We make radio-control components and want a low-profile digital steering servo for 1/10 scale touring cars.
Drivers want the weight low in the car, and we have nothing of our own for that place.

1. Torque at 6 V: 0.59 N m at stall, and 0.25 N m held without limit. The horn may pull sideways with 59 N at the same time.
2. Speed at 6 V, unloaded: 545 degrees per second, or 60 degrees in 0.11 s.
3. Travel: 60 degrees each way, on pulses of 1.02 to 2.02 ms, centred on 1,520 microseconds. Hard stops beyond that must hold against stall.
4. Free play at the horn: at most 0.5 degrees.
5. Supply: 4.8 to 6 V from the receiver, at most 10 W at stall, through a three-wire lead with the usual keyed plug at 2.54 mm pitch.
6. Mounting: the body stands in a tray opening of 42.5 x 22 mm and may go in lead first. It hangs on four standard grommets for 4.4 mm holes, on 49.6 x 10 mm.
7. Output: on the long centreline, 13.45 mm inside the near pair of holes. It takes our 25-tooth horns, 5.9 mm across, with an M3 screw.
8. Height: at most 33 mm from the floor to the top of the output shaft.
9. Mass: at most 50 g with the lead.
10. It must keep out track dust and splashes. It won't be submerged.
11. Customers must be able to change worn gears with a screwdriver alone.
12. Volume is 30,000 a year. The cost, assembled and tested, should stay under 22 euros.

We have turning, grinding, presses, plastic and rubber moulding, board assembly and a toolroom. Regular suppliers cover gear cutting, castings, powder metal, heat treatment, plating, springs, bearings and small motors.

## Design

Heights are in millimetres above the floor; x runs along the case from its middle.

**1. Torque and speed leave a narrow window for the ratio**
- A small 6 V motor gives 14,400 rpm free, and 6.7 mN m at 1.7 A when stalled.
- Its winding has 6 / 1.7 = 3.5 ohm. With 0.2 ohm of lead and electronics it stalls at 1.6 A and 6.3 mN m.
- At an assumed 70 % efficiency, 0.59 N m needs at least 134 : 1. The speed allows at most 14,400 / 90.83 = 158.5 : 1.
- I take 140 : 1. It gives 0.0063 x 140 x 0.7 = 0.62 N m and leaves 12 % of the free speed for the gears' drag. At 158.5 : 1 nothing would be left for it.

**2. A short motor, standing up**
- The motor is 15 across and 15 long. A 25 mm motor in the same place would bring the shaft to 39.5 mm, over the 33 allowed.
- Laid flat, this motor is just as high and would need a crown gear.
- It is coreless, because a light rotor reverses quickly. It is brushed, because a brushless one needs a three-phase drive, which works against the cost aim.

**3. Four meshes, folded**
- Three equal steps to 134 : 1 need about 51 teeth on each wheel. At module 0.4 the last is 20.9 mm across its tips, and a 22 mm opening leaves 19.8 inside 1.1 mm walls. Keeping the last step at 3.5 makes the other two wheels 19 mm across. The one over the output gear, 9.0 from the output's axis, would run into its shaft.
- Four steps have pinions of 11, 10, 10 and 10 teeth and wheels of 36, 36, 34 and 35. The first three are module 0.3 and the last is 0.4.
- In line, their centres add up to 29.55 mm, which would push the motor through the end wall. Zigzagged, output and motor are 21.85 mm apart.
- Each wheel lies over the one it drives, so the gears drop in from above.

**4. Steel teeth where the force is, acetal where the speed is**
- The last mesh carries 0.59 / 0.007 = 84 N. On a 3.7 mm face that is 84 / (3.7 x 0.4) = 57 MPa before the tooth's form raises it, so acetal is out.
- In steel the flank pressure is 473 x sqrt(84 / (3.7 x 4) x 4.5 / 3.5) = 1,280 MPa. Steel at 48 HRC should first yield above about 2,000.
- The cost aim decides the process: metal injection moulding makes wheel, pinion and bore in one shot. Hobbing would also need a run-out gap between pinion and wheel.
- The first wheel turns at 4,400 rpm under little load. It is acetal, pressed on a steel pinion.

**5. An output shaft that takes the horn's pull**
- The shaft is one piece with its gear and stop lug, in stainless steel 420, and runs in two 6 x 10 x 3 ball bearings.
- The lower bearing sits inside the gear, on a fixed post. Below the gear it would add 2.5 mm of height.
- The bearings are 9.6 apart. The horn's 59 N acts 5.55 above the upper one and puts 93 N on it and 34 N on the lower.
- At the motor's full 0.62 N m the flank force is 89 / cos 20 = 94 N, which adds 8 and 86 N. At worst that makes 101 and 120 N, against a static rating of 218.

**6. Moulded cases, and the play that they cost**
- Milled aluminium would hold the gear centres better. With the same walls it adds about 8 g to a 45 g servo, and costs more.
- The three sections are PBT with 30 % glass. Gears 1 to 3 spin on 1.5 mm needle rollers, pressed into the middle section and held loosely in the roof.
- A pin may stand 0.05 off its place. In the last mesh, where one pin counts, that takes 2 x 0.05 x tan 20 = 0.036 of the 0.04 backlash. The two before it can lose 0.10 between their pins. Play in bores of nominal size gives back 0.04, and the rest takes 0.044 of their 0.06. At the smallest bores, 0.03 under nominal, it takes 0.066, so these two can bind. The first has 0.07, as the motor's seat scatters more: by 0.06, with up to 0.04 of play. That can take (0.05 + 0.06 + 0.04 - 0.02) x 2 x tan 20 = 0.095, so it can bind too. Point 4 of the check says what must change.

**7. Three sections, four screws**
- The motor goes in from below and the gears from above, so the middle section is open on both sides. A two-part case would need a separate plate between them, and the gear centres would then depend on its fit.
- Four 2 x 20 screws from below clamp all three sections and grip 5.5 mm in the top one. Undone, they free the roof, and the gears lift out.

**8. Stops on the output itself**
- The lug meets two stops in the roof at 90 degrees each way. Each is 1.6 thick, with a curved wall and a strut behind it.
- The lug stands over three filled tooth gaps, which never reach the pinion.

**9. Sensor and board beside the motor**
- A potentiometer under the output reads the horn's own angle, so gear play doesn't enter the reading. A magnet and sensor chip would wear less and cost more.
- The board is 20 x 17.4 and ends beside the motor. Under the motor it would add height.
- The controller limits the current to 1.6 A, and to 0.68 A after 3 s of stall.

**10. Sealing**
- Each seam has a silicone gasket 1.0 high in a groove 0.75 deep. O-rings seal the shaft and the four screw heads.
- A soft strain relief is squeezed by 12 % in its notch, and grips the wires by as much.

**Making**
- Injection moulding: three case sections (PBT-GF30), first wheel and coupler (acetal), strain relief (TPE).
- Metal injection moulding: output gear (420); third gear, second gear, first pinion and motor pinion (42CrMo4). All but the motor pinion are hardened.
- Output gear: seal groove and horn thread are turned before hardening, and both bearing seats are ground after it.
- Others: two pressed silicone gaskets, a die-cut PET label, and an FR4 board reflowed in a panel.
- Bought: motor, potentiometer, bearings, needle rollers, screws, O-rings, foam pad, wire, plug.

**Assembly**
1. Bond the pinion to the motor, because a coreless rotor bears no pressing. Push the motor up into the middle case and screw it from above.
2. Fit the potentiometer and its screw, then press in the three pins. The first stands on the motor.
3. Press coupler and lower bearing into the output gear, and set it on its post at neutral.
4. Drop in gears 3, 2 and 1, with grease. The first wheel is pressed on its pinion beforehand.
5. Add the upper bearing, shaft seal, gasket and top case.
6. Turn it over and lay in the second gasket. Thread the lead through the strain relief and solder it to the board. Fit the board, then solder the potentiometer's pins and the motor's wires on its open side.
7. Close with the bottom case, its foam pad and four screws with their O-rings. Test, label, and fit the plug.

**Check against the brief**
1. Torque: 0.62 N m at stall by calculation. For holding, 0.68 A gives 0.26 N m. Both needs take 0.59 / (0.0063 x 140) = 67 % efficiency, close to the assumed 70. Efficiency and motor heating are to be tested. The bearings carry the side pull.
2. Speed: to be tested. 140 : 1 gives 14,400 x 6 / 140 = 617 degrees per second free. At 545 the gears and the seal may therefore drag on the motor with (1 - 545 / 617) x 6.3 = 0.7 mN m. At 158.5 : 1 any drag at all would miss the speed. The price is in holding, which needs 0.6 x 158.5 / 140 = 0.68 A instead of 0.6 and heats the motor more.
3. Travel: 60 degrees commanded, stops at 90. I estimate at most 41 MPa at a stop's root in stall, against about 130; to be tested. A full-speed run into a stop, at an estimated 2 N m, would put 1,280 x sqrt(2 / 0.59) = 2,360 MPa on the last mesh and could mark its teeth. The stop's root would see 41 x 2 / 0.62 = 132 MPa and could break. The firmware therefore clips all commands at 60 degrees each way.
4. Play: missed. The teeth alone give 0.6 degrees, and pin play brings it to an estimated 1.3. That is the price of moulded cases, in which the first three meshes can even bind. The middle section must be aluminium, with pin seats, motor seat and bearing post machined in one clamping, and the bores of gears 2 and 3 must be honed, to allow less play and backlash. As moulded, gear 3's bore scatters by 0.06, which alone is 0.06 / 7 = 0.0086 rad, or 0.5 degrees at the horn. The rib over the potentiometer's bare pins already ends 1.0 above them, as metal only 0.2 away could bridge them. Whether all this reaches 0.5 with every mesh free has to be worked out, as does its cost.
5. Supply: the voltage, lead and plug are met: 4.8 V is 0.8 above the 4 V logic, and three wires lead to a keyed plug at 2.54. Power is to be tested: the controller's limit of 1.6 A, with 0.01 A for the logic, makes 6 x 1.61 = 9.7 W. With a limit of 1.8 A, a winding 4 % under its 3.5 ohm would pass 10 W at stall, and reversals could briefly reach 10.8 W.
6. Mounting: met. The body is 42.0 long over the ears' root fillets and 21.2 wide over its side lip. The holes are 4.4 wide, on 49.6 x 10. The strain relief stands 6.2 out, so that end goes in first; tilted by 10 degrees, the body takes 40.8 / cos 10 = 41.4 of the 42.5.
7. Output: met. The axis is on the centreline, 24.8 - 11.35 = 13.45 inside the holes, and the spline has 25 teeth, 5.9 across, with an M3 thread.
8. Height: met, 29.45 mm.
9. Mass: met as modelled, 45 g. The aluminium middle section has about 2.6 cm³ and adds 2.6 x (2.70 - 1.53) = 3 g; the 8 g given under 6 are for all three sections. That makes 48 g, to be weighed with the motor's plug.
10. Dust and splashes: to be tested.
11. Gear change: partly met. Four screws free the output gear and gears 1 to 3, if spares come with their pressed parts fitted. The motor's pinion is bonded on, and changing the motor takes a soldering iron. Its wires must plug into the board, so that motor and pinion become one spare; room for the plug has to be found.
12. Cost: not costed. Quotes for 30,000 a year must show it under 22 euros before release. Moulded cases and gears, the brushed motor and the potentiometer serve it. The aluminium middle section, the honed bores and the motor's plug work against it.

One more weak spot: the roof must find three slender pins at once. Their seats have lead-ins, but this step needs a trial.

**Not yet in the model below**
- Middle section, bores of gears 2 and 3, and motor plug: these hold up its release.

design.py (build123d, millimetres) builds the pieces and their assembly, and ends with product, the parts list, where each made piece names the folder of its shop programs. Its other words: bodies: what moves as one, the first standing still; joins: how the copies of a body hold; joints: a tree, each at 0 in the pose drawn; stops: copies that meet at the end of a range; couples: gears, screws, belts and cables; cables: drawn only; order: each copy with the way it comes from, and how far; show: about six seconds of the product at work; yearly: how many are made in a year; spec: the ratings, loads, sizes and flows of such a product; drives: what moves each axis; tools: tool points with their payload; tolerances: datums, sizes and fits that matter, by piece. Part 1 of 2:

FILE: design.py
"""Low-profile digital RC servo: three moulded case sections, a coreless motor, four spur meshes, a potentiometer and its board."""
import math

from build123d import *


# ---- Case, outside. x runs toward the label; every case section is drawn at its height in the product.
LENGTH, WIDTH, CORNER = 40.8, 20.9, 1.4  # at the underside of the ears, where the case is widest
DRAFT = 0.6
SEAM_LOW, SEAM_HIGH, SEAM_BREAK = 3.5, 10.9, 0.12
ROOF, ROOF_EDGE = 24.9, 0.6
FRONT_EAVE, FRONT_RIDGE = 22.9, -8.4  # the roof falls to this height from this x
REAR_EAVE, REAR_RIDGE = 23.3, 11.5
PANEL_TOP, PANEL_FROM, PANEL_TO, PANEL_W, PANEL_CORNER, PANEL_CUT_R, PANEL_DRAFT = 25.4, -7.4, 18.3, 17.8, 1.0, 7.1, 5
PANEL_EDGE, PANEL_FOOT = 0.25, 0.25  # its rounded edge, and its blend into the roof
OUTPUT = (-11.35, 0)
CONE_TOP, CONE_D, CONE_ANGLE, CONE_EDGE = 25.6, 11.2, 32, 0.4
RING_TOP, RING_D = 25.8, 10.3
LABEL_X, LABEL_L, LABEL_W, LABEL_CORNER, LABEL_T, LABEL_SUNK = 12.05, 10.4, 16, 0.5, 0.2, 0.15
EAR_SPAN, EAR_W, EAR_LOW, EAR_TOP, EAR_CORNER, EAR_ROOT = 55, 18, 16.4, 18.9, 1.0, 0.6
MOUNT_PITCH, MOUNT_D, MOUNT_SLOT = (49.6, 10), 4.4, 2.5  # for standard servo grommets
RIB_SPAN, RIB_W, RIB_H = 50, 2, 0.9
LIP_X, LIP_L, LIP_OUT, LIP_H = 5, 16, 0.4, 1.4
RELIEF_X, RELIEF_Y, RELIEF_H = 15.5, 5.8, 0.7  # the floor's corners are set back for the screw heads

# ---- Case, inside
WALL, FLOOR, DECK = 1.1, 1.1, 1.1
GEAR_ROOM = (38.3, 18.5)  # inside the top case, at the seam
BOARD_ROOM = (37.5, 17.7)  # inside the middle and bottom case, at the lower seam
RIB, SLIP, LEAD_IN = 0.9, 0.05, 0.3  # ribs, the play of rims and ribs that locate, and the lead-in of seats
RIM_H, COVE = 0.7, 0.4  # the rim on the deck, and the radius where walls meet floor and deck
SCREW_PITCH = (35.2, 15.5)
SCREW_D, SCREW_L, SCREW_HEAD, SCREW_HEAD_H, SCREW_SEAT = 2, 20, 4, 1.6, 1.7
SCREW_CLEAR, SCREW_PILOT, SCREW_GRIP, POST_R, COLUMN_R, STEP_R = 2.2, 1.6, 5.5, 1.9, 2.0, 2.7
SCREW_CORD, SCREW_GLAND = 0.5, (0.6, 0.4)  # the O-rings under the screw heads, and the width and depth of their seats
SEAL_PATH = (38.95, 19.15, 1.2)  # length, width and corner of the seam seals, which are moulded to this shape
SEAL_W, SEAL_H, GROOVE_W, GROOVE_H = 0.5, 1.0, 0.72, 0.75  # they stand 0.25 proud of their grooves, and fill them to 83 %
CRUSH_RIBS, CRUSH_R, CRUSH_TIGHT, CRUSH_ROOM = 6, 0.8, 0.02, 0.16  # the bearings sit on ribs: number, radius, and on the diameter their grip and the room between them
SIDE_KEY_X, END_KEY_Y, KEY_DOWN = 2.85, 4, 1.0  # ribs of the middle case that locate the bottom case

# ---- Gear train: module, pinion teeth, wheel teeth and backlash of each mesh, from the motor on
MESHES = [(0.3, 11, 36, 0.07), (0.3, 10, 36, 0.06), (0.3, 10, 34, 0.06), (0.4, 10, 35, 0.04)]  # the backlash comes off the wheel's teeth
PRESSURE_ANGLE, SHIFT, ROOT_FILLET = 20, 0.4, 0.3  # profile shift, plus on pinions and minus on wheels, and root radius, both in modules
CENTRES = [m * (a + b) / 2 for m, a, b, backlash in MESHES]
MOTOR = (10.5, 0)
GEAR_3_BEARING, GEAR_2_BEARING = 24, -64  # direction from the output to gear 3, and from there to gear 2


def toward(start, angle, distance):
    return start[0] + distance * math.cos(math.radians(angle)), start[1] + distance * math.sin(math.radians(angle))


def heading(start, end):
    return math.degrees(math.atan2(end[1] - start[1], end[0] - start[0]))


GEAR_3 = toward(OUTPUT, GEAR_3_BEARING, CENTRES[3])
GEAR_2 = toward(GEAR_3, GEAR_2_BEARING, CENTRES[2])
SPAN = math.dist(GEAR_2, MOTOR)
GEAR_1 = toward(GEAR_2, heading(GEAR_2, MOTOR) + math.degrees(math.acos((CENTRES[1] ** 2 + SPAN ** 2 - CENTRES[0] ** 2) / (2 * CENTRES[1] * SPAN))), CENTRES[1])

# Each wheel lies over the one that it drives, so the gears drop onto their pins from the output to the motor.
OUTPUT_Z, OUTPUT_FACE = 11.8, 3.7
WHEEL_1_W, WHEEL_2_W, WHEEL_3_W, WHEEL_GAP = 1.5, 1.5, 2.4, 0.4
WHEEL_3_Z = OUTPUT_Z + OUTPUT_FACE + WHEEL_GAP
WHEEL_2_Z = WHEEL_3_Z + WHEEL_3_W + WHEEL_GAP
WHEEL_1_Z = WHEEL_2_Z + WHEEL_2_W + WHEEL_GAP
PINION_OVER, END_PLAY = 0.25, 0.1  # a pinion's tapered end stands out beyond its wheel; play at each end of gears 1 to 3
PINION_3_Z, PINION_2_Z, PINION_1_Z, MOTOR_PINION_Z = (z - PINION_OVER for z in (OUTPUT_Z, WHEEL_3_Z, WHEEL_2_Z, WHEEL_1_Z))
TRAIN_TOP = WHEEL_1_Z + WHEEL_1_W + PINION_OVER
ROOF_PAD = TRAIN_TOP + END_PLAY
PIN_D, PIN_LENGTHS, PIN_TOP = 1.5, (6.8, 11.8, 15.8), 24.4  # DIN 5402 needle rollers, for gears 1 to 3
PIN_TIGHT, PIN_PLAY, SEAT_ROOM, PIN_BOSS_D, PIN_PAD_D = 0.015, 0.04, 0.15, 3.7, 3.2  # they are pressed into the middle case, and slip into the roof
GEAR_BORE, BORE_LEAD = PIN_D + 0.04, 0.2
PILLAR_WAYS = (228, 148)  # gears 2 and 3 are held down by half bosses on these sides of their pins, clear of the wheels above
PIN_RIB_L = 6
SEAT_POSITION, SEAT_BAND, BORE_BAND = 0.105, 0.032, 0.03  # the zone that holds each pin, and plus or minus on the pins' seats and the gears' bores
PINION_1_SEAT, WHEEL_1_TIGHT = 3.3, 0.06  # the seat is the stubs of the teeth, a spline for the wheel, tight on tips and flanks

# ---- Output gear; heights from its underside
UPPER_Z, LOWER_Z, OUTPUT_PLAY = 20.9, 11.3, 0.15  # undersides of the bearings in the product, and the room over the upper one
BEARING = (6, 10, 3)  # MR106ZZ: bore, outside, width
UPPER_SEAT = UPPER_Z + BEARING[2] + OUTPUT_PLAY
HUB_D, HUB_TOP = 6.8, UPPER_Z - OUTPUT_Z
JOURNAL_D, POCKET_D, POCKET_TOP = BEARING[0] - 0.008, BEARING[1] - 0.01, LOWER_Z + BEARING[2] - OUTPUT_Z  # g6 and N7
SPLINE_D, SPLINE_TEETH, SPLINE_FROM, SPLINE_TOP, SPLINE_CHAMFER = 5.9, 25, 14.3, 17.65, (0.6, 0.7)  # the standard 25-tooth servo spline
SPLINE_ROOT_D, SPLINE_LAND, SPLINE_RUN_OUT = 5.3, 0.1, 0.35
HORN_SCREW, HORN_THREAD, HORN_TAP_DRILL, HORN_DRILLED, HORN_MOUTH = 3, 5, 2.5, 6.6, 3.3  # M3
SHAFT_SEAL, GLAND_D, GLAND_W, GLAND_FROM, SHAFT_HOLE = (4.8, 0.8), 4.9, 1.1, 12.7, 6.2  # the O-ring lies in a groove of the journal, squeezed by 19 %
UNDERCUT_D, UNDERCUT = 8.8, 0.15  # keeps the gear off the lower bearing's inner ring
SOCKET_D, SOCKET_FLAT, COUPLER_L, CORED_D, CORED_TOP = 4.8, 1.9, 3.2, 3.5, 8.6  # one flat outside the coupler and one inside: it fits one way only. Its gate stands free in the cored hole
SOCKET_TOP = POCKET_TOP + UNDERCUT + COUPLER_L
COUPLER_TIGHT, COUPLER_ROOM, GRIP_PITCH, GRIP_R, GRIP_TIGHT = 0.04, 0.06, 1.7, 0.3, 0.05  # two crush ribs grip the potentiometer's flat
LUG_R, LUG_W, LUG_TOP, LUG_GAPS, TRAVEL = 7.1, 2.4, 8.8, 3, 90  # the stop lug stands over three filled tooth gaps, which never reach the pinion
STOP_Z, STOP_T, STOP_ARC = WHEEL_2_Z, 1.6, 50  # the top case's stops: underside, thickness, and the degrees of wall that back each
STRUT_Y, STRUT_ANGLE, STRUT_L = 6.1, 36, 7  # a strut runs from the back of each stop to the side wall

# ---- Motor, potentiometer, board and lead
MOTOR_D, MOTOR_L, MOTOR_FACE, MOTOR_SHAFT, MOTOR_NOSE = 15, 15, 17, 1.5, (4.5, 0.9)
MOTOR_FLAT, BOND_GAP, NOSE_PLAY = 0.45, 0.02, 0.02  # the shaft's flat from its axis, play in the pinion, and play round the nose
NOSE_POSITION, NOSE_BAND = 0.12, (-NOSE_PLAY, 0.055)  # the zone that holds the nose's seat, and the limits of its size
MOTOR_SCREW, MOTOR_SCREW_L, MOTOR_SCREW_PITCH, MOTOR_TAGS, TAG_H = 1.6, 3, 10, (-4.5, 3.2), 0.7
MOTOR_SCREW_TURN = round(heading(MOTOR, GEAR_1) - 90)
TOWER_D, TOWER_TOP = 17, MOTOR_FACE + DECK
PIN_FEET = (MOTOR_FACE, PIN_TOP - PIN_LENGTHS[1], PIN_TOP - PIN_LENGTHS[2])  # the first pin stands on the motor
UNDER_DECK = SEAM_HIGH - DECK
POT_W, POT_H, POT_SHAFT, POT_FLAT = 10, 4, 3, 0.9  # at mid-track the flat faces +x
POT_PIN, POT_PIN_PITCH, POT_PIN_OUT, POT_PIN_Z, POT_PIN_TIP = (0.8, 0.3), 2.5, 0.9, 1.5, 2.2  # three stiff pins go down through the board
POT_Z, POT_CLAMP = UNDER_DECK - POT_H, 0.15  # the screw's boss is so much shorter than the body, so that the head presses it
POT_SCREW_AT, POT_SCREW, POT_SCREW_L, POT_SCREW_HEAD, POT_PILOT = (OUTPUT[0], -6.55), 1.4, 3.5, 4.2, 1.1
BOARD_FROM, BOARD_TO, BOARD_W, BOARD_T, BOARD_Z, BOARD_NOTCH = -17.7, 2.3, 17.4, 0.8, 3.0, (-15.3, 5.4)
BOARD_RIBS_X, BOARD_RIB_Y, BOARD_FREE = (-14, -2), 8.1, 0.25  # the ribs under which the board lies, and its room over the bottom case's steps
PAD_X, PAD = -9, (8, 10, 2.5)  # foam that presses the board against them, squeezed by a quarter
LEAD_PADS = {"signal": (-15.6, -2.5), "plus": (-15.6, 0), "minus": (-15.6, 2.5)}
POT_PADS = [(OUTPUT[0] + k * POT_PIN_PITCH, POT_W / 2 + POT_PIN_OUT) for k in (-1, 0, 1)]
MOTOR_PADS, MOTOR_BOW = [(-0.85, way * 7.35) for way in (-1, 1)], [(1.2, 1.6, 185), (-2.4, 4.4, 95)]  # and the slack of a wire to them: x, y, direction
LEAD_HOLE, POT_HOLE = 0.9, 1.0
WIRE, WIRE_PITCH, LEAD_Z = 1.2, 1.22, 2.3
NECK_W, NECK_H, KEEPER_W, KEEPER_T = 5.2, 2.4, 7.1, 0.8  # the wall's notch, and the strain relief behind it
SQUEEZE = 0.12  # of the strain relief, in the notch and round the wires
FLANGE_W, FLANGE_H, FLANGE_T, FLANGE_UP = 7.2, 3.7, 1.1, 0.15
BOOT_L, BOOT_ROOT, BOOT_TIP = 5.1, (5.7, 3.1), (4.9, 2.4)
PLUG_L, PLUG_W, PLUG_H, PLUG_PITCH, PLUG_KEY = 14, 7.9, 2.6, 2.54, (2, 1.3, 0.8)  # for three 0.64 square pins at 2.54 pitch
PLUG_GRIP, PLUG_BEVEL, PLUG_SLIT = 5, 0.5, (1.4, 0.25)  # the square end by which it is held, the bevels beyond it, and the slits beside the sockets
CONTACT_L, CONTACT_END, CONTACT_CRIMP = 11, 0.8, 3
HANK_X, HANK_R, HANK_L, PLUG_Y = -45, 5.2, 14, -16  # the lead lies wound up beside the case

LEAN = math.tan(math.radians(DRAFT))
UP = (Align.CENTER, Align.CENTER, Align.MIN)
DOWN = (Align.CENTER, Align.CENTER, Align.MAX)


def level(z):
    return Plane.XY.offset(z)


def drafted(sketch, height, angle=DRAFT):
    """A level sketch extruded up or down by height; it narrows on its way, or widens if the angle is negative."""
    way = (0, 0, math.copysign(1, height))
    prisms = []
    for outline in sketch.faces():
        with BuildPart() as prism:
            extrude(outline, abs(height), dir=way)
            draft([face for face in prism.faces() if abs(face.normal_at().Z) < 0.1], Plane(outline.center(), z_dir=way), angle)
        prisms.append(prism.part)
    return prisms


def inset(z):
    """How far the draft has drawn the case's outside in at this height."""
    return abs(z - EAR_LOW) * LEAN


WALL_X = inset(SEAM_LOW) - LENGTH / 2  # the end wall that the lead passes, and its thickness
END_WALL = -WALL_X - BOARD_ROOM[0] / 2


def case_outline(z):
    with BuildSketch() as outline:
        RectangleRounded(LENGTH - 2 * inset(z), WIDTH - 2 * inset(z), CORNER - inset(z))
    return level(z) * outline.sketch


def corner_posts(post_r, reach=4):
    """Four posts round the screws, each run out into its corner."""
    x, y = (pitch / 2 + (reach - post_r) / 2 for pitch in SCREW_PITCH)
    with BuildSketch() as posts:
        with GridLocations(2 * x, 2 * y, 2, 2):
            RectangleRounded(reach + post_r, reach + post_r, post_r)
    return posts.sketch


def room_outline(size, post_r, smaller=0.0):
    """The inside of a case section, clear of the four screw posts."""
    with BuildSketch() as outline:
        Rectangle(size[0] - 2 * smaller, size[1] - 2 * smaller)
        add(corner_posts(post_r + smaller), mode=Mode.SUBTRACT)
    return outline.sketch


def seal_groove():
    length, width, corner = SEAL_PATH
    with BuildSketch() as groove:
        RectangleRounded(length + GROOVE_W, width + GROOVE_W, corner + GROOVE_W / 2)
        RectangleRounded(length - GROOVE_W, width - GROOVE_W, corner - GROOVE_W / 2, mode=Mode.SUBTRACT)
    return groove.sketch


def turned(*corners, at=(0, 0)):
    """Half a section of (radius, z) corners, for a revolve about the upright axis through at."""
    with BuildSketch() as half:
        Polygon(*corners, align=None)
    return Pos(*at) * (Plane.XZ * half.sketch)


def upright(at):
    return Axis((*at, 0), (0, 0, 1))


def seat(d, floor, mouth, at, lead=LEAD_IN):
    """Half the section of a round seat with a lead-in at its mouth."""
    way = math.copysign(1, floor - mouth)
    return turned((0, mouth), (d / 2 + lead * 0.6, mouth), (d / 2, mouth + way * lead), (d / 2, floor), (0, floor), at=at)


def crush_ribs(crest_d, way):
    """Round ribs on a post (way -1) or in a bore (way 1) about the output, with their crests on this diameter."""
    with BuildSketch() as ribs:
        with Locations(OUTPUT):
            with PolarLocations(crest_d / 2 + way * CRUSH_R, CRUSH_RIBS):
                Circle(CRUSH_R)
    return ribs.sketch


def flatted(d, flat):
    """A circle with one flat, so far from its centre on +x."""
    with BuildSketch() as outline:
        Circle(d / 2)
        with Locations((flat, 0)):
            Rectangle(d, d, align=(Align.MIN, Align.CENTER), mode=Mode.SUBTRACT)
    return outline.sketch


def roof_section(under=0.0):
    """All that lies below the roof, seen from the side."""
    end = LENGTH / 2
    with BuildSketch() as side:
        Polygon((-end, 0), (end, 0), (end, REAR_EAVE - under), (REAR_RIDGE, ROOF - under), (FRONT_RIDGE, ROOF - under), (-end, FRONT_EAVE - under), align=None)
        fillet(side.vertices().group_by(Axis.Y)[-1], 10)
    return Plane.XZ * side.sketch


def panel_outline(smaller=0.0):
    with BuildSketch() as outline:
        with Locations(((PANEL_FROM + PANEL_TO) / 2, 0)):
            RectangleRounded(PANEL_TO - PANEL_FROM - 2 * smaller, PANEL_W - 2 * smaller, PANEL_CORNER)
        with Locations(OUTPUT):
            Circle(PANEL_CUT_R + smaller, mode=Mode.SUBTRACT)
        fillet(outline.vertices().group_by(Axis.X)[0].sort_by(Axis.Y)[1:3], 0.4)
    return outline.sketch


def gear_room():
    """The hollow of the top case."""
    with BuildPart() as room:
        add(drafted(level(SEAM_HIGH) * room_outline(GEAR_ROOM, POST_R), PANEL_TOP - WALL - 0.1 - SEAM_HIGH))
        with BuildPart(mode=Mode.INTERSECT):
            extrude(roof_section(WALL), WIDTH, both=True)
            add(drafted(level(PANEL_TOP) * panel_outline(WALL), FRONT_EAVE - WALL - PANEL_TOP, -2))
    return room.part


def make_top_case():
    bore, outside, width = BEARING
    with BuildPart() as case:
        # Shell: it parts at the underside of the ears
        add(drafted(case_outline(EAR_LOW), PANEL_TOP - EAR_LOW))
        extrude(roof_section(), WIDTH, both=True, mode=Mode.INTERSECT)
        fillet([e for e in case.edges() if e.bounding_box().min.Z > FRONT_EAVE - 0.5 and (abs(e.center().Y) > 1 or abs(e.center().X) > LENGTH / 2 - 1)], ROOF_EDGE)
        add(drafted(case_outline(EAR_LOW), SEAM_HIGH - EAR_LOW))
        chamfer(case.edges().group_by(Axis.Z)[0], SEAM_BREAK)
        # Ears, with their root fillets, ribs and slotted holes
        with BuildSketch(level(EAR_LOW), mode=Mode.PRIVATE) as ears:
            RectangleRounded(EAR_SPAN, EAR_W, EAR_CORNER)
        add(drafted(ears.sketch, EAR_TOP - EAR_LOW))
        with BuildSketch(Plane.XZ):
            for z, way in ((EAR_TOP, 1), (EAR_LOW, -1)):
                end = LENGTH / 2 - inset(z + way * EAR_ROOT) + EAR_ROOT
                with Locations((0, z + way * EAR_ROOT / 2)):
                    Rectangle(2 * end, EAR_ROOT)
                with Locations((-end, z + way * EAR_ROOT), (end, z + way * EAR_ROOT)):
                    Circle(EAR_ROOT, mode=Mode.SUBTRACT)
        extrude(amount=EAR_W / 2 - 0.05, both=True)
        with BuildSketch(level(EAR_TOP), mode=Mode.PRIVATE) as ribs:
            SlotOverall(RIB_SPAN, RIB_W)
        add(drafted(ribs.sketch, RIB_H, 2))
        with BuildSketch(level(EAR_LOW), mode=Mode.PRIVATE) as holes:
            with GridLocations(*MOUNT_PITCH, 2, 2):
                Circle(MOUNT_D / 2)
            with GridLocations(EAR_SPAN, MOUNT_PITCH[1], 2, 2):
                Rectangle(EAR_SPAN - MOUNT_PITCH[0], MOUNT_SLOT)
        add(drafted(holes.sketch, EAR_TOP - EAR_LOW, -DRAFT), mode=Mode.SUBTRACT)
        # Raised panel with the label's recess, and the boss round the output
        with BuildPart() as panel:
            add(drafted(level(PANEL_TOP) * panel_outline(), FRONT_EAVE - PANEL_TOP, -PANEL_DRAFT))
            fillet(panel.edges().group_by(Axis.Z)[-1], PANEL_EDGE)
        fillet([e for e in case.edges(Select.LAST) if e.center().X > PANEL_FROM - 1 and e.bounding_box().max.Z < ROOF + 0.01], PANEL_FOOT)
        with BuildSketch(level(PANEL_TOP)):
            with Locations((LABEL_X, 0)):
                RectangleRounded(LABEL_L + 0.2, LABEL_W + 0.2, LABEL_CORNER)
        extrude(amount=-LABEL_SUNK, mode=Mode.SUBTRACT)
        foot = FRONT_EAVE - 0.2
        with BuildPart() as cone:
            revolve(turned((0, foot), (CONE_D / 2 + (CONE_TOP - foot) * math.tan(math.radians(CONE_ANGLE)), foot), (CONE_D / 2, CONE_TOP),
                           (RING_D / 2, CONE_TOP), (RING_D / 2 - 0.03, RING_TOP), (0, RING_TOP), at=OUTPUT), upright(OUTPUT))
            fillet(cone.edges().filter_by(GeomType.CIRCLE).sort_by(SortBy.RADIUS)[-2], CONE_EDGE)
        add(gear_room(), mode=Mode.SUBTRACT)
        # Bearing boss, the stops with the walls and struts that back them, and the pins' bosses
        r = (outside + CRUSH_ROOM) / 2
        with BuildPart():
            with BuildSketch(level(UPPER_Z), mode=Mode.PRIVATE) as boss:
                with Locations(OUTPUT):
                    Circle(r + WALL)
            add(drafted(boss.sketch, width, -DRAFT))
            face = LUG_W / 2 - (STOP_Z - OUTPUT_Z - OUTPUT_FACE) * LEAN
            with BuildSketch(level(STOP_Z), mode=Mode.PRIVATE) as stops:
                with Locations(OUTPUT):
                    Circle(r + WALL - 0.1)
                    for way in (-1, 1):
                        Polygon((0, 0), *[toward((0, 0), way * angle, outside) for angle in (0, 90 - STOP_ARC)][::way], align=None, mode=Mode.SUBTRACT)
                with Locations((OUTPUT[0] + face, 0)):
                    Rectangle(outside, WIDTH, align=(Align.MAX, Align.CENTER), mode=Mode.SUBTRACT)
                    Rectangle(STOP_T, GEAR_ROOM[1] + 0.6, align=(Align.MIN, Align.CENTER))
                with Locations(*[Location((OUTPUT[0] + face + STOP_T / 2, way * STRUT_Y), way * STRUT_ANGLE) for way in (-1, 1)]):
                    Rectangle(STRUT_L, RIB, align=(Align.MIN, Align.CENTER))
                Rectangle(LENGTH, GEAR_ROOM[1] + 0.6, mode=Mode.INTERSECT)
                with Locations(OUTPUT):
                    Circle(r + 0.15, mode=Mode.SUBTRACT)
            add(drafted(stops.sketch, ROOF - STOP_Z, -DRAFT))
            with BuildSketch(level(ROOF_PAD), mode=Mode.PRIVATE) as pads:
                with Locations(GEAR_1, GEAR_2, GEAR_3):
                    Circle(PIN_BOSS_D / 2)
            add(drafted(pads.sketch, ROOF - ROOF_PAD, -DRAFT))
            for at, way, z in zip((GEAR_2, GEAR_3), PILLAR_WAYS, (WHEEL_2_Z + WHEEL_2_W + END_PLAY, WHEEL_3_Z + WHEEL_3_W + END_PLAY)):
                with BuildSketch(level(z), mode=Mode.PRIVATE) as pillar:
                    with Locations(Location(at, way + 180)):
                        add(flatted(PIN_BOSS_D - 0.2, 0))
                    with Locations(at):
                        Circle(PIN_D / 2 + LEAD_IN, mode=Mode.SUBTRACT)
                add(drafted(pillar.sketch, ROOF_PAD - z, -DRAFT))
            extrude(roof_section(0.2), WIDTH, both=True, mode=Mode.INTERSECT)
        # The bearing's seat with its crush ribs, the lead-in for the shaft's seal, and the pins' seats
        hole, relief = SHAFT_HOLE / 2, UPPER_SEAT + 0.1
        with BuildPart(mode=Mode.SUBTRACT):
            revolve(turned((0, UPPER_Z), (r + 0.02, UPPER_Z), (r - 0.02, UPPER_SEAT), (0, UPPER_SEAT), at=OUTPUT), upright(OUTPUT))
            extrude(level(UPPER_Z) * crush_ribs(outside - CRUSH_TIGHT, 1), UPPER_SEAT - UPPER_Z, mode=Mode.SUBTRACT)
            revolve(turned((0, UPPER_Z), (r + 0.1, UPPER_Z), (r - 0.25, UPPER_Z + 2 * LEAD_IN), (r - 0.75, UPPER_SEAT - 0.2), (r - 0.85, relief),
                           (hole + 0.2, relief), (hole, relief + LEAD_IN + 0.1), (hole, RING_TOP), (0, RING_TOP), at=OUTPUT), upright(OUTPUT))
        for at, foot, length in zip((GEAR_1, GEAR_2, GEAR_3), PIN_FEET, PIN_LENGTHS):
            revolve(seat(PIN_D + PIN_PLAY, foot + length + SEAT_ROOM, ROOF_PAD, at), upright(at), mode=Mode.SUBTRACT)
        # Stepped pilot holes of the case screws, which core the posts up to the roof
        tip = SCREW_SEAT + SCREW_L
        for place in GridLocations(*SCREW_PITCH, 2, 2).locations:
            at = (place.position.X, place.position.Y)
            end = (PANEL_TOP - 1 if at[0] > 0 else FRONT_EAVE + 0.5) - WALL
            revolve(turned((0, SEAM_HIGH), (SCREW_CLEAR / 2, SEAM_HIGH), (SCREW_CLEAR / 2 - 0.05, tip - SCREW_GRIP - 0.4), (SCREW_PILOT / 2 + 0.04, tip - SCREW_GRIP),
                           (SCREW_PILOT / 2 - 0.03, end - 0.3), (SCREW_PILOT / 4, end), (0, end), at=at), upright(at), mode=Mode.SUBTRACT)
    return case.part


def board_room():
    """The hollow under the deck."""
    with BuildPart() as room:
        add(drafted(level(SEAM_LOW) * room_outline(BOARD_ROOM, COLUMN_R), UNDER_DECK - SEAM_LOW))
        fillet(room.edges().group_by(Axis.Z)[-1], COVE)
    return room.part


def make_middle_case():
    x, y = BOARD_ROOM[0] / 2, BOARD_ROOM[1] / 2
    with BuildPart() as case:
        add(drafted(case_outline(SEAM_HIGH), SEAM_LOW - SEAM_HIGH))
        # The narrow lip on the far side
        side = WIDTH / 2 - inset(SEAM_HIGH)
        with BuildPart():
            with BuildSketch(Plane.YZ.offset(LIP_X)):
                Polygon((side - 0.5, SEAM_HIGH), (side - 0.5, SEAM_HIGH - LIP_H), (side - 0.1, SEAM_HIGH - LIP_H), (side + LIP_OUT - 0.05, SEAM_HIGH - LIP_H / 2), (side + LIP_OUT, SEAM_HIGH), align=None)
            extrude(amount=LIP_L / 2, both=True)
            with BuildSketch(level(SEAM_HIGH)):
                with Locations((LIP_X, side - 0.5)):
                    Trapezoid(LIP_L + 2, 1, 22, align=(Align.CENTER, Align.MIN))
            extrude(amount=-LIP_H, mode=Mode.INTERSECT)
        add(board_room(), mode=Mode.SUBTRACT)
        # On the deck: the rim that locates the top case, the motor tower, the bearing post with its crush ribs, and the pins' bosses
        with BuildPart() as rim:
            extrude(level(SEAM_HIGH) * room_outline(GEAR_ROOM, POST_R, SLIP), RIM_H, dir=(0, 0, 1))
            chamfer(rim.edges().group_by(Axis.Z)[-1], 0.2)
            with BuildPart(mode=Mode.SUBTRACT):
                extrude(level(SEAM_HIGH) * room_outline(GEAR_ROOM, POST_R, SLIP + RIB), RIM_H, dir=(0, 0, 1))
                split(bisect_by=Plane.YZ.offset(MOTOR[0] - 4.5), keep=Keep.BOTTOM)
        with BuildSketch(level(SEAM_HIGH), mode=Mode.PRIVATE) as tower:
            with Locations(MOTOR):
                Circle(TOWER_D / 2)
        add(drafted(tower.sketch, TOWER_TOP - SEAM_HIGH))
        fillet(case.edges().group_by(Axis.Z)[-1], 0.6)
        post, top = (BEARING[0] - CRUSH_ROOM) / 2, LOWER_Z + BEARING[2] - 0.1
        with BuildPart():
            revolve(turned((0, SEAM_HIGH), (HUB_D / 2 + 0.3, SEAM_HIGH), (HUB_D / 2, LOWER_Z), (post + 0.02, LOWER_Z), (post - 0.02, top), (0, top), at=OUTPUT), upright(OUTPUT))
            extrude(level(LOWER_Z) * crush_ribs(BEARING[0] + CRUSH_TIGHT, -1), top - LOWER_Z)
            revolve(turned((post - 0.15, top), (post + 0.2, top - 2 * LEAD_IN), (post + 0.2, top), at=OUTPUT), upright(OUTPUT), mode=Mode.SUBTRACT)
        pads = [z - END_PLAY for z in (PINION_1_Z, PINION_2_Z, PINION_3_Z)]
        for at, d, pad in zip((GEAR_1, GEAR_2, GEAR_3), (PIN_PAD_D, PIN_BOSS_D, PIN_PAD_D), pads):
            with BuildSketch(level(pad), mode=Mode.PRIVATE) as boss:
                with Locations(at):
                    Circle(d / 2)
            add(drafted(boss.sketch, SEAM_HIGH - pad, -DRAFT))
        with BuildPart():
            for angle in (heading(GEAR_2, MOTOR), heading(GEAR_2, MOTOR) - 90):
                with BuildSketch(level(SEAM_HIGH), mode=Mode.PRIVATE) as gusset:
                    with Locations(toward(GEAR_2, angle, PIN_RIB_L / 2)):
                        Rectangle(PIN_RIB_L, RIB, rotation=angle)
                add(drafted(gusset.sketch, pads[1] - SEAM_HIGH))
            revolve(turned((0, SEAM_HIGH), (PIN_RIB_L - 0.3, SEAM_HIGH), (PIN_BOSS_D / 2, pads[1] - 0.5), (0, pads[1] - 0.5), at=GEAR_2), upright(GEAR_2), mode=Mode.INTERSECT)
        # Under the deck: the third pin's boss, the potentiometer's pocket and screw boss, ribs that hold the board down, and keys for the bottom case
        with Locations((*GEAR_3, UNDER_DECK)):
            Cylinder(PIN_BOSS_D / 2, UNDER_DECK - PIN_FEET[2] + RIB, align=DOWN)
        pot = POT_W / 2 + SLIP
        with BuildSketch(level(UNDER_DECK), mode=Mode.PRIVATE) as pocket:
            with Locations((OUTPUT[0], pot + RIB / 2)):
                Rectangle(6, RIB)
            with Locations((OUTPUT[0] - pot - RIB / 2, 0)):
                Rectangle(RIB, 6)
            with Locations((OUTPUT[0] + pot + RIB / 2, -3.9)):
                Rectangle(RIB, 2)
        add(drafted(pocket.sketch, -1.2, 1))  # ends well above the potentiometer's bare pins
        with BuildSketch(level(UNDER_DECK), mode=Mode.PRIVATE) as boss:
            with Locations((POT_SCREW_AT[0], -pot)):
                RectangleRounded(3, 3, 0.8, align=(Align.CENTER, Align.MAX))
                Rectangle(0.6 * WALL, y - pot + 0.3, align=(Align.CENTER, Align.MAX))
        add(drafted(boss.sketch, POT_CLAMP - POT_H))
        with BuildSketch(level(BOARD_Z + BOARD_T), mode=Mode.PRIVATE) as ribs:
            with Locations(*[(at, way * (BOARD_RIB_Y + 0.6)) for at in BOARD_RIBS_X for way in (-1, 1)]):
                Rectangle(RIB, 1.2)
        add(drafted(ribs.sketch, UNDER_DECK - BOARD_Z - BOARD_T, -DRAFT))
        with BuildPart() as keys:
            with BuildSketch(level(SEAM_LOW - KEY_DOWN), mode=Mode.PRIVATE) as ribs:
                with Locations((SIDE_KEY_X, y - RIB / 2), (SIDE_KEY_X, RIB / 2 - y)):
                    Rectangle(RIB, RIB)
                with GridLocations(2 * x - RIB, 2 * END_KEY_Y, 2, 2):
                    Rectangle(RIB, RIB)
            add(drafted(ribs.sketch, UNDER_DECK - SEAM_LOW + KEY_DOWN, -DRAFT))
            chamfer(keys.edges().group_by(Axis.Z)[0], 0.2)
        # Motor pocket, bores, seats and seal grooves
        can, nose = MOTOR_D / 2 + 0.08, (MOTOR_NOSE[0] + NOSE_PLAY) / 2
        revolve(turned((0, UNDER_DECK), (can + 0.25, UNDER_DECK), (can + 0.08, UNDER_DECK + 0.4), (can, MOTOR_FACE), (nose + 0.2, MOTOR_FACE), (nose, MOTOR_FACE + 0.2), (nose, TOWER_TOP), (0, TOWER_TOP), at=MOTOR),
                upright(MOTOR), mode=Mode.SUBTRACT)
        with Locations((*MOTOR, TOWER_TOP)):
            with PolarLocations(MOTOR_SCREW_PITCH / 2, 2, MOTOR_SCREW_TURN):
                Cylinder(MOTOR_SCREW / 2 + 0.1, DECK, align=DOWN, mode=Mode.SUBTRACT)
        revolve(turned((0, UNDER_DECK), (POT_SHAFT / 2 + 0.4, UNDER_DECK), (POT_SHAFT / 2 + 0.13, UNDER_DECK + 0.4), (POT_SHAFT / 2 + 0.05, top), (0, top), at=OUTPUT), upright(OUTPUT), mode=Mode.SUBTRACT)
        for at, foot, pad in zip((GEAR_1, GEAR_2, GEAR_3), PIN_FEET, pads):
            revolve(seat(PIN_D - PIN_TIGHT, foot, pad, at), upright(at), mode=Mode.SUBTRACT)
        revolve(seat(PIN_D, PIN_FEET[1] - RIB, UNDER_DECK, GEAR_2), upright(GEAR_2), mode=Mode.SUBTRACT)
        revolve(seat(POT_PILOT, POT_Z + POT_SCREW_L + 0.6, POT_Z + POT_CLAMP, POT_SCREW_AT), upright(POT_SCREW_AT), mode=Mode.SUBTRACT)
        with Locations((0, 0, SEAM_LOW)):
            with GridLocations(*SCREW_PITCH, 2, 2):
                Cone(SCREW_CLEAR / 2 + 0.05, SCREW_CLEAR / 2 - 0.03, SEAM_HIGH - SEAM_LOW, align=UP, mode=Mode.SUBTRACT)
        extrude(level(SEAM_HIGH) * seal_groove(), -GROOVE_H, mode=Mode.SUBTRACT)
        extrude(level(SEAM_LOW) * seal_groove(), GROOVE_H, mode=Mode.SUBTRACT)
    return case.part


def tray_room():
    """The hollow of the bottom case. The steps round its posts cover the screw heads."""
    with BuildPart() as room:
        add(drafted(level(SEAM_LOW) * room_outline(BOARD_ROOM, COLUMN_R + 0.1, -SLIP), FLOOR - SEAM_LOW))
        add(drafted(level(BOARD_Z - BOARD_FREE) * corner_posts(STEP_R), FLOOR - BOARD_Z + BOARD_FREE, -DRAFT), mode=Mode.SUBTRACT)
        fillet(room.edges().group_by(Axis.Z)[0], COVE)
    return room.part


def relief_notch():
    with BuildSketch(level(SEAM_LOW - NECK_H)) as notch:
        with Locations((-LENGTH / 2, 0)):
            Rectangle(4, NECK_W)
    return drafted(notch.sketch, NECK_H, -DRAFT)


def make_bottom_case():
    with BuildPart() as case:
        add(drafted(case_outline(SEAM_LOW), -SEAM_LOW))
        chamfer(case.edges().group_by(Axis.Z)[-1], SEAM_BREAK)
        with BuildSketch(mode=Mode.PRIVATE) as corners:
            with Locations(*[(sx * (RELIEF_X + 4), sy * (RELIEF_Y + 4)) for sx in (-1, 1) for sy in (-1, 1)]):
                RectangleRounded(8, 8, 2)
        add(drafted(corners.sketch, RELIEF_H, 3), mode=Mode.SUBTRACT)
        outer = [e for e in case.edges() if e.bounding_box().size.Z < 0.01 and e.center().Z < RELIEF_H + 0.01 and (abs(e.center().X) > LENGTH / 2 - 1 or abs(e.center().Y) > WIDTH / 2 - 0.5)]
        fillet(outer, 0.25)
        add(tray_room(), mode=Mode.SUBTRACT)
        # The notch for the strain relief, and the screws' seats with room for their seals
        add(relief_notch(), mode=Mode.SUBTRACT)
        head, seal, floor = SCREW_HEAD / 2 + 0.08, SCREW_D / 2 + SCREW_GLAND[0], SCREW_SEAT + SCREW_GLAND[1]
        for place in GridLocations(*SCREW_PITCH, 2, 2).locations:
            at = (place.position.X, place.position.Y)
            revolve(turned((0, 0), (head + 0.05, 0), (head, SCREW_SEAT), (seal, SCREW_SEAT), (seal, floor), (SCREW_CLEAR / 2, floor), (SCREW_CLEAR / 2, SEAM_LOW), (0, SEAM_LOW), at=at),
                    upright(at), mode=Mode.SUBTRACT)
    return case.part


def make_label():
    with BuildPart() as label:
        with BuildSketch():
            RectangleRounded(LABEL_L, LABEL_W, LABEL_CORNER)
        extrude(amount=LABEL_T)
    return label.part


def lead_way():
    """The way of the flat lead through the strain relief, which grips and seals it."""
    with BuildSketch() as way:
        with GridLocations(WIRE_PITCH, 1, 3, 1):
            Circle(WIRE * (1 - SQUEEZE) / 2)
        Rectangle(2 * WIRE_PITCH, WIRE / 2)
    return way.sketch


def make_strain_relief():
    """Along x; the origin is where the lead meets the outside of the wall."""
    with BuildPart() as relief:
        with BuildSketch(Plane.YZ):
            with Locations((0, FLANGE_UP)):
                RectangleRounded(FLANGE_W, FLANGE_H, 0.8)
        extrude(amount=-FLANGE_T)
        fillet(relief.edges().group_by(Axis.X)[0], 0.25)
        with BuildSketch(Plane.YZ.offset(-FLANGE_T)):
            RectangleRounded(*BOOT_ROOT, 0.6)
        with BuildSketch(Plane.YZ.offset(-FLANGE_T - BOOT_L)):
            RectangleRounded(*BOOT_TIP, 0.5)
        loft()
        with BuildSketch(Plane.YZ):
            Rectangle(NECK_W / (1 - SQUEEZE), NECK_H / (1 - SQUEEZE))
        extrude(amount=END_WALL)
        with BuildSketch(Plane.YZ.offset(END_WALL)):
            RectangleRounded(KEEPER_W, NECK_H, 0.4)
        extrude(amount=KEEPER_T)
        extrude(Plane.YZ * lead_way(), FLANGE_T + BOOT_L, both=True, mode=Mode.SUBTRACT)
    return relief.part


def make_seam_seal():
    with BuildPart() as seal:
        with BuildSketch(mode=Mode.PRIVATE) as path:
            RectangleRounded(*SEAL_PATH)
        with BuildSketch(Plane.YZ):
            with Locations((SEAL_PATH[1] / 2, 0)):
                SlotOverall(SEAL_H, SEAL_W, rotation=90)
        sweep(path=path.sketch.wire())
    return seal.part


def pinion(mesh):
    """Module, teeth, shift and thinning."""
    return MESHES[mesh][0], MESHES[mesh][1], SHIFT, 0


def wheel(mesh):
    return MESHES[mesh][0], MESHES[mesh][2], -SHIFT, MESHES[mesh][3]


def tip_r(module, teeth, shift, thinning):
    return module * (teeth / 2 + 1 + shift)


def toothed(module, teeth, shift, thinning):
    """The outline of an involute gear with a tooth on +x and rounded roots."""
    pitch, pressure = module * teeth / 2, math.radians(PRESSURE_ANGLE)
    base, root, tip = pitch * math.cos(pressure), pitch + module * (shift - 1.25), tip_r(module, teeth, shift, thinning)
    involute = lambda a: math.tan(a) - a
    thick = module * (math.pi / 2 + 2 * shift * math.tan(pressure)) - thinning
    half = lambda r: math.degrees(thick / (2 * pitch) + involute(pressure) - involute(math.acos(min(base / r, 1))))
    start, step, edges = max(base, root), 360 / teeth, []
    for k in range(teeth):
        on = lambda r, side, more=0: toward((0, 0), k * step + side * half(r) + more, r)
        for side in (-1, 1):
            edges.append(Edge.make_three_point_arc(on(start, side), on((start + tip) / 2, side), on(tip, side)))
            if root < base:
                edges.append(Edge.make_line(on(root, side), on(base, side)))
        edges.append(Edge.make_three_point_arc(on(tip, -1), on(tip, 0), on(tip, 1)))
        edges.append(Edge.make_three_point_arc(on(root, 1), on(root, 0, step / 2), on(root, -1, step)))
    with BuildSketch() as outline:
        add(Face(Wire(edges)))
        fillet([corner for corner in outline.vertices() if math.hypot(corner.X, corner.Y) < root + 0.001], ROOT_FILLET * module)
    return outline.sketch


def pinion_teeth(mesh, length):
    """A pinion's teeth from z = 0 up; their lower ends taper, to slide into mesh."""
    r = tip_r(*pinion(mesh))
    with BuildPart() as teeth:
        extrude(toothed(*pinion(mesh)), length, dir=(0, 0, 1))
        revolve(turned((r - 0.5, 0), (r + 0.1, 0), (r + 0.1, PINION_OVER)), Axis.Z, mode=Mode.SUBTRACT)
    return teeth.part


def gear_bore(length):
    return seat(GEAR_BORE, length, 0, (0, 0), BORE_LEAD)


def make_motor_pinion():
    """It stands on the end of the shaft's flat."""
    with BuildPart() as gear:
        extrude(toothed(*pinion(0)), TRAIN_TOP - MOTOR_PINION_Z, dir=(0, 0, 1))
        extrude(flatted(MOTOR_SHAFT + BOND_GAP, MOTOR_FLAT + BOND_GAP / 2), TRAIN_TOP - MOTOR_PINION_Z, mode=Mode.SUBTRACT)
        chamfer(gear.faces().sort_by(Axis.Z)[0].inner_wires()[0].edges(), 0.1)
    return gear.part


def make_first_pinion():
    shoulder, top, r = WHEEL_1_Z - PINION_1_Z, TRAIN_TOP - PINION_1_Z, PINION_1_SEAT / 2
    with BuildPart() as gear:
        add(pinion_teeth(1, top))
        revolve(turned((r, shoulder), (r + 1, shoulder), (r + 1, top), (r - 0.25, top), (r, top - PINION_OVER)), Axis.Z, mode=Mode.SUBTRACT)
        revolve(gear_bore(top), Axis.Z, mode=Mode.SUBTRACT)
    return gear.part


def make_first_wheel():
    with BuildPart() as gear:
        extrude(toothed(*wheel(0)), WHEEL_1_W, dir=(0, 0, 1))
        with BuildSketch():
            Circle((PINION_1_SEAT - WHEEL_1_TIGHT) / 2)
            add(toothed(*pinion(1)[:3], WHEEL_1_TIGHT), mode=Mode.INTERSECT)
        extrude(amount=WHEEL_1_W, mode=Mode.SUBTRACT)
    return gear.part


def make_second_gear():
    """Wheel and pinion in one piece."""
    length = WHEEL_2_Z - PINION_2_Z
    with BuildPart() as gear:
        add(pinion_teeth(2, length))
        extrude(level(length) * toothed(*wheel(1)), WHEEL_2_W, dir=(0, 0, 1))
        revolve(gear_bore(length + WHEEL_2_W), Axis.Z, mode=Mode.SUBTRACT)
    return gear.part


def make_third_gear():
    """Wheel and pinion in one piece."""
    length = WHEEL_3_Z - PINION_3_Z
    with BuildPart() as gear:
        add(pinion_teeth(3, length))
        extrude(level(length) * toothed(*wheel(2)), WHEEL_3_W, dir=(0, 0, 1))
        revolve(gear_bore(length + WHEEL_3_W), Axis.Z, mode=Mode.SUBTRACT)
    return gear.part


def spline():
    """The serration as the mould leaves it, with a trace of draft, its chamfer and its run-out."""
    r, (across, high) = SPLINE_D / 2, SPLINE_CHAMFER
    with BuildPart() as teeth:
        for z in (SPLINE_FROM, SPLINE_TOP):
            with BuildSketch(level(z)):
                Polygon(*[toward((0, 0), (k + part) * 360 / SPLINE_TEETH + side * math.degrees(SPLINE_LAND / d), d / 2 - (z - SPLINE_FROM) * LEAN / 2)
                          for k in range(SPLINE_TEETH) for part, d in ((0, SPLINE_D), (0.5, SPLINE_ROOT_D)) for side in (-1, 1)], align=None)
        loft(ruled=True)
        revolve(turned((r - across, SPLINE_TOP), (r + across, SPLINE_TOP), (r + across, SPLINE_TOP - 2 * high)), Axis.Z, mode=Mode.SUBTRACT)
        revolve(turned((0, SPLINE_FROM), (r + 0.01, SPLINE_FROM), (SPLINE_ROOT_D / 2 - 0.05, SPLINE_FROM + SPLINE_RUN_OUT), (0, SPLINE_FROM + SPLINE_RUN_OUT)), Axis.Z)
    return teeth.part


def output_blank(stock=0.0):
    """The output gear as it is moulded, with so much stock on journal and bearing pocket for the grinder."""
    journal, pocket, lean, gap = JOURNAL_D / 2 + stock, POCKET_D / 2 - stock, stock / 2, 360 / MESHES[3][2]
    with BuildPart() as gear:
        with BuildSketch():
            Circle(tip_r(*wheel(3)) - 0.02)
            Polygon((0, 0), *[toward((0, 0), 180 + way * gap * LUG_GAPS / 2, 2 * LUG_R) for way in (-1, 1)], align=None, mode=Mode.INTERSECT)
            add(toothed(*wheel(3)))
        extrude(amount=OUTPUT_FACE)
        revolve(turned((0, OUTPUT_FACE), (HUB_D / 2 + 0.04, OUTPUT_FACE), (HUB_D / 2, HUB_TOP), (journal + lean, HUB_TOP), (journal, SPLINE_FROM - 0.15), (SPLINE_D / 2 + 0.01, SPLINE_FROM), (0, SPLINE_FROM)), Axis.Z)
        add(spline())
        with BuildSketch(level(OUTPUT_FACE), mode=Mode.PRIVATE) as lug:
            Rectangle(LUG_R, LUG_W, align=(Align.MAX, Align.CENTER))
        add(drafted(lug.sketch, LUG_TOP - OUTPUT_FACE))
        ceiling = POCKET_TOP + UNDERCUT
        revolve(turned((0, 0), (POCKET_D / 2 + LEAD_IN / 2, 0), (pocket, LEAD_IN + 2 * stock), (pocket, POCKET_TOP), (UNDERCUT_D / 2, POCKET_TOP), (UNDERCUT_D / 2, ceiling),
                       (CORED_D / 2 + 0.05, ceiling), (CORED_D / 2, CORED_TOP), (0, CORED_TOP)), Axis.Z, mode=Mode.SUBTRACT)
        extrude(level(ceiling) * flatted(SOCKET_D, SOCKET_FLAT), COUPLER_L, mode=Mode.SUBTRACT)
    return gear.part


def make_output_gear():
    cone = HORN_TAP_DRILL / 2 / math.tan(math.radians(70))
    horn_hole = [(0, 0), (HORN_MOUTH / 2, 0), (HORN_SCREW / 2, (HORN_MOUTH - HORN_SCREW) / 2), (HORN_SCREW / 2, HORN_THREAD), (HORN_TAP_DRILL / 2, HORN_THREAD), (HORN_TAP_DRILL / 2, HORN_DRILLED), (0, HORN_DRILLED + cone)]
    with BuildPart() as gear:
        add(output_blank())
        revolve(turned(*[(r, SPLINE_TOP - depth) for r, depth in horn_hole]), Axis.Z, mode=Mode.SUBTRACT)
        with BuildSketch(Plane.XZ):
            with Locations((GLAND_D / 2, GLAND_FROM)):
                Rectangle(1, GLAND_W, align=Align.MIN)
        revolve(axis=Axis.Z, mode=Mode.SUBTRACT)
    return gear.part


def make_coupler():
    with BuildPart() as coupler:
        extrude(flatted(SOCKET_D + COUPLER_TIGHT, SOCKET_FLAT + COUPLER_TIGHT / 2), COUPLER_L)
        chamfer(coupler.edges().group_by(Axis.Z)[-1], LEAD_IN)
        with BuildPart(mode=Mode.SUBTRACT):
            extrude(flatted(POT_SHAFT + COUPLER_ROOM, POT_FLAT + 2 * COUPLER_ROOM), COUPLER_L)
            with Locations(*[(POT_FLAT - GRIP_TIGHT + GRIP_R, way * GRIP_PITCH / 2, COUPLER_L / 2) for way in (-1, 1)]):
                Cylinder(GRIP_R, COUPLER_L / 2, align=UP, mode=Mode.SUBTRACT)
                Cone(GRIP_R / 3, GRIP_R, 2 * LEAD_IN, align=DOWN, mode=Mode.SUBTRACT)
        chamfer(coupler.faces().sort_by(Axis.Z)[0].inner_wires()[0].edges(), LEAD_IN)
    return coupler.part


def make_board():
    x, y = BOARD_NOTCH
    with BuildPart() as board:
        with BuildSketch() as outline:
            Polygon((BOARD_FROM, -y), (x, -y), (x, -BOARD_W / 2), (BOARD_TO, -BOARD_W / 2), (BOARD_TO, BOARD_W / 2), (x, BOARD_W / 2), (x, y), (BOARD_FROM, y), align=None)
            fillet(outline.vertices(), 0.6)
            with Locations(*LEAD_PADS.values(), *MOTOR_PADS):
                Circle(LEAD_HOLE / 2, mode=Mode.SUBTRACT)
            with Locations(*POT_PADS):
                Circle(POT_HOLE / 2, mode=Mode.SUBTRACT)
        extrude(amount=BOARD_T)
    return board.part


# ---- Bought parts
def make_motor_can():
    """Shell, front plate, hollow magnet and brush cap; the front face is z = 0."""
    r, bore, (nose_d, nose_h) = MOTOR_D / 2, MOTOR_SHAFT / 2 + 0.02, MOTOR_NOSE
    with BuildPart() as can:
        revolve(turned((0, -MOTOR_L), (r - 0.3, -MOTOR_L), (r, 0.3 - MOTOR_L), (r, -0.4), (r - 0.4, 0), (nose_d / 2, 0), (nose_d / 2, nose_h - 0.2), (nose_d / 2 - 0.2, nose_h), (bore, nose_h), (bore, -11),
                       (5.5, -11), (5.5, -3), (6.6, -3), (6.6, 1.2 - MOTOR_L), (0, 1.2 - MOTOR_L)), Axis.Z)
        with PolarLocations(MOTOR_SCREW_PITCH / 2, 2, MOTOR_SCREW_TURN):
            Cylinder(MOTOR_SCREW / 2, 2.6, align=DOWN, mode=Mode.SUBTRACT)
        with Locations(*[(MOTOR_TAGS[0], way * MOTOR_TAGS[1], -MOTOR_L) for way in (-1, 1)]):
            Box(0.3, 1.2, TAG_H, align=DOWN)
    return can.part


def make_motor_rotor():
    """Shaft, commutator and the cup of wire."""
    r, end = MOTOR_SHAFT / 2, TRAIN_TOP - MOTOR_FACE
    with BuildPart() as rotor:
        revolve(turned((0, 1.25 - MOTOR_L), (1.2, 1.25 - MOTOR_L), (1.2, -12.2), (6.4, -12.2), (6.4, -3.3), (5.7, -3.3), (5.7, -11.1), (r, -11.1), (r, end - 0.15), (r - 0.15, end), (0, end)), Axis.Z)
        with Locations((MOTOR_FLAT, 0, MOTOR_PINION_Z - MOTOR_FACE)):
            Box(MOTOR_SHAFT, MOTOR_SHAFT, end, align=(Align.MIN, Align.CENTER, Align.MIN), mode=Mode.SUBTRACT)
    return rotor.part

def make_pot_body():
    with BuildPart() as pot:
        with BuildSketch():
            RectangleRounded(POT_W, POT_W, 0.8)
        extrude(amount=POT_H)
        chamfer(pot.edges().group_by(Axis.Z)[-1], LEAD_IN)
        revolve(turned((0, 0.9), (4, 0.9), (4, 2.4), (POT_SHAFT / 2 + 0.02, 2.4), (POT_SHAFT / 2 + 0.02, POT_H), (0, POT_H)), Axis.Z, mode=Mode.SUBTRACT)
        wide, thick = POT_PIN
        with BuildPart() as pins:
            with Locations(*[(x - OUTPUT[0], y, POT_PIN_Z) for x, y in POT_PADS]):
                Box(wide, thick, POT_Z + POT_PIN_Z - POT_PIN_TIP, align=DOWN)
            chamfer(pins.edges().group_by(Axis.Z)[0].filter_by(Axis.Y), LEAD_IN)
            with Locations(*[(x - OUTPUT[0], POT_W / 2, POT_PIN_Z) for x, y in POT_PADS]):
                Box(wide, POT_PIN_OUT + thick / 2, thick, align=(Align.CENTER, Align.MIN, Align.MIN))
    return pot.part


def make_pot_shaft():
    """With its wiper disc. It has more end play than the output gear."""
    flat, end = LOWER_Z + BEARING[2] - POT_Z, OUTPUT_Z + SOCKET_TOP - POT_Z
    with BuildPart() as shaft:
        revolve(turned((0, 0.95), (3.8, 0.95), (3.8, 2.15), (POT_SHAFT / 2, 2.15), (POT_SHAFT / 2, flat), (0, flat)), Axis.Z)
        extrude(level(flat) * flatted(POT_SHAFT, POT_FLAT), end - flat)
        chamfer(shaft.edges().group_by(Axis.Z)[-1], LEAD_IN)
    return shaft.part


def make_inner_ring(bore, outside, width):
    with BuildPart() as ring:
        r = bore / 2 + 0.55
        revolve(turned((bore / 2, 0.1), (bore / 2 + 0.1, 0), (r, 0), (r, width), (bore / 2 + 0.1, width), (bore / 2, width - 0.1)), Axis.Z)
    return ring.part


def make_outer_ring(bore, outside, width):
    """With its balls and shields."""
    r, land = bore / 2 + 0.6, outside / 2 - 0.45
    with BuildPart() as ring:
        revolve(turned((r, 0.15), (land, 0.15), (land, 0), (outside / 2 - 0.1, 0), (outside / 2, 0.1), (outside / 2, width - 0.1), (outside / 2 - 0.1, width), (land, width), (land, width - 0.15), (r, width - 0.15)), Axis.Z)
    return ring.part


def make_pin(d, length):
    with BuildPart() as pin:
        Cylinder(d / 2, length, align=UP)
        chamfer(pin.edges().filter_by(GeomType.CIRCLE), d / 10)
    return pin.part


def make_screw(d, length, head_d, head_h):
    """Pan head with a cross recess; the shank points down from z = 0."""
    with BuildPart() as screw:
        Cylinder(head_d / 2, head_h, align=UP)
        fillet(screw.edges().group_by(Axis.Z)[-1], head_h * 0.6)
        Cylinder(d / 2, length, align=DOWN)
        chamfer(screw.edges().group_by(Axis.Z)[0], d / 8)
        for plane in (Plane.XZ, Plane.YZ):
            with BuildSketch(plane):
                Polygon((-0.55 * d, head_h), (-0.2 * d, 0.1), (0.2 * d, 0.1), (0.55 * d, head_h), align=None)
            extrude(amount=d / 8, both=True, mode=Mode.SUBTRACT)
    return screw.part


def make_o_ring(bore, cord):
    with BuildPart() as ring:
        Torus((bore + cord) / 2, cord / 2)
    return ring.part


def make_board_pad():
    with BuildPart() as pad:
        Box(*PAD, align=UP)
    return pad.part


def make_plug_housing():
    """The wires enter at x = 0, the receiver's pins at the far end."""
    with BuildPart() as plug:
        with Locations((PLUG_GRIP, 0, 0)):
            Box(PLUG_L - PLUG_GRIP, PLUG_W, PLUG_H, align=(Align.MIN, Align.CENTER, Align.MIN))
        chamfer(plug.edges().filter_by(Axis.X).group_by(Axis.Z)[-1], PLUG_BEVEL)
        Box(PLUG_GRIP, PLUG_W, PLUG_H, align=(Align.MIN, Align.CENTER, Align.MIN))
        with Locations((0, PLUG_W / 2, PLUG_H)):
            Box(*PLUG_KEY, align=(Align.MIN, Align.MIN, Align.MAX))
        with Locations(*[(PLUG_L, k * PLUG_PITCH, PLUG_H / 2 + 0.8) for k in (-1, 0, 1)]):
            Box(2 * CONTACT_END, *PLUG_SLIT, mode=Mode.SUBTRACT)
        with Locations(*[(0, k * PLUG_PITCH, PLUG_H / 2) for k in (-1, 0, 1)]):
            Box(PLUG_L - CONTACT_END, 1.8, 1.8, align=(Align.MIN, Align.CENTER, Align.CENTER), mode=Mode.SUBTRACT)
            Box(PLUG_L, 1.1, 1.1, align=(Align.MIN, Align.CENTER, Align.CENTER), mode=Mode.SUBTRACT)
        with Locations(*[(8, k * PLUG_PITCH, 0) for k in (-1, 0, 1)]):
            Box(3, 1.3, PLUG_H / 2, align=UP, mode=Mode.SUBTRACT)  # windows for the contacts' lances
    return plug.part


def make_plug_contact():
    with BuildPart() as contact:
        Box(CONTACT_L, 1.8, 1.8, align=(Align.MAX, Align.CENTER, Align.CENTER))
        Box(6.5, 0.64, 0.64, align=(Align.MAX, Align.CENTER, Align.CENTER), mode=Mode.SUBTRACT)
        with BuildSketch(Plane.YZ.offset(-CONTACT_L)):
            Circle(WIRE / 2)
        extrude(amount=CONTACT_CRIMP, mode=Mode.SUBTRACT)
    return contact.part


# ---- Places
def meshed(mesh, wheel_at, wheel_turn, pinion_at):
    """How far a pinion is turned to mesh with its wheel."""
    way = heading(wheel_at, pinion_at)
    return (way + 180 + (180 + (way - wheel_turn) * MESHES[mesh][2]) / MESHES[mesh][1]) % 360


TURN_3 = meshed(3, OUTPUT, 0, GEAR_3)
TURN_2 = meshed(2, GEAR_3, TURN_3, GEAR_2)
TURN_1 = meshed(1, GEAR_2, TURN_2, GEAR_1)
MOTOR_TURN = meshed(0, GEAR_1, TURN_1, MOTOR)
CORNERS = [(sx * SCREW_PITCH[0] / 2, sy * SCREW_PITCH[1] / 2) for sx in (-1, 1) for sy in (-1, 1)]
PLUG_PLACE = Location((HANK_X + HANK_R, PLUG_Y, 0), (0, 0, -90))

if __name__ == "__main__":
    seam_seal, screw_seal, contact = make_seam_seal(), make_o_ring(SCREW_D, SCREW_CORD), make_plug_contact()
    case_screw, motor_screw = make_screw(SCREW_D, SCREW_L, SCREW_HEAD, SCREW_HEAD_H), make_screw(MOTOR_SCREW, MOTOR_SCREW_L, 3.2, 1.3)
    assembly = Compound(children=[
        Location() * make_middle_case(),  # Middle case-1
        Location() * make_top_case(),  # Top case-1
        Location() * make_bottom_case(),  # Bottom case-1
        Location((LABEL_X, 0, PANEL_TOP - LABEL_SUNK)) * make_label(),  # Label-1
        Location((WALL_X, 0, LEAD_Z)) * make_strain_relief(),  # Strain relief-1
        Location((*OUTPUT, OUTPUT_Z)) * make_output_gear(),  # Output gear-1
        Location((*OUTPUT, OUTPUT_Z + SOCKET_TOP - COUPLER_L)) * make_coupler(),  # Coupler-1
        Location((*OUTPUT, UPPER_Z)) * make_inner_ring(*BEARING),  # Upper bearing inner ring-1
        Location((*OUTPUT, UPPER_Z)) * make_outer_ring(*BEARING),  # Upper bearing outer ring-1
        Location((*OUTPUT, LOWER_Z)) * make_inner_ring(*BEARING),  # Lower bearing inner ring-1
        Location((*OUTPUT, LOWER_Z)) * make_outer_ring(*BEARING),  # Lower bearing outer ring-1
        Location((*OUTPUT, OUTPUT_Z + GLAND_FROM + GLAND_W / 2)) * make_o_ring(*SHAFT_SEAL),  # Shaft seal-1
        Location((*GEAR_3, PINION_3_Z), (0, 0, TURN_3)) * make_third_gear(),  # Third gear-1
        Location((*GEAR_2, PINION_2_Z), (0, 0, TURN_2)) * make_second_gear(),  # Second gear-1
        Location((*GEAR_1, PINION_1_Z), (0, 0, TURN_1)) * make_first_pinion(),  # First pinion-1
        Location((*GEAR_1, WHEEL_1_Z), (0, 0, TURN_1)) * make_first_wheel(),  # First wheel-1
        Location((*MOTOR, MOTOR_PINION_Z), (0, 0, MOTOR_TURN)) * make_motor_pinion(),  # Motor pinion-1
        Location((*GEAR_1, PIN_FEET[0])) * make_pin(PIN_D, PIN_LENGTHS[0]),  # Gear pin-1
        Location((*GEAR_2, PIN_FEET[1])) * make_pin(PIN_D, PIN_LENGTHS[1]),  # Second gear pin-1
        Location((*GEAR_3, PIN_FEET[2])) * make_pin(PIN_D, PIN_LENGTHS[2]),  # Third gear pin-1
        Location((*MOTOR, MOTOR_FACE)) * make_motor_can(),  # Motor can-1
        Location((*MOTOR, MOTOR_FACE), (0, 0, MOTOR_TURN)) * make_motor_rotor(),  # Motor rotor-1
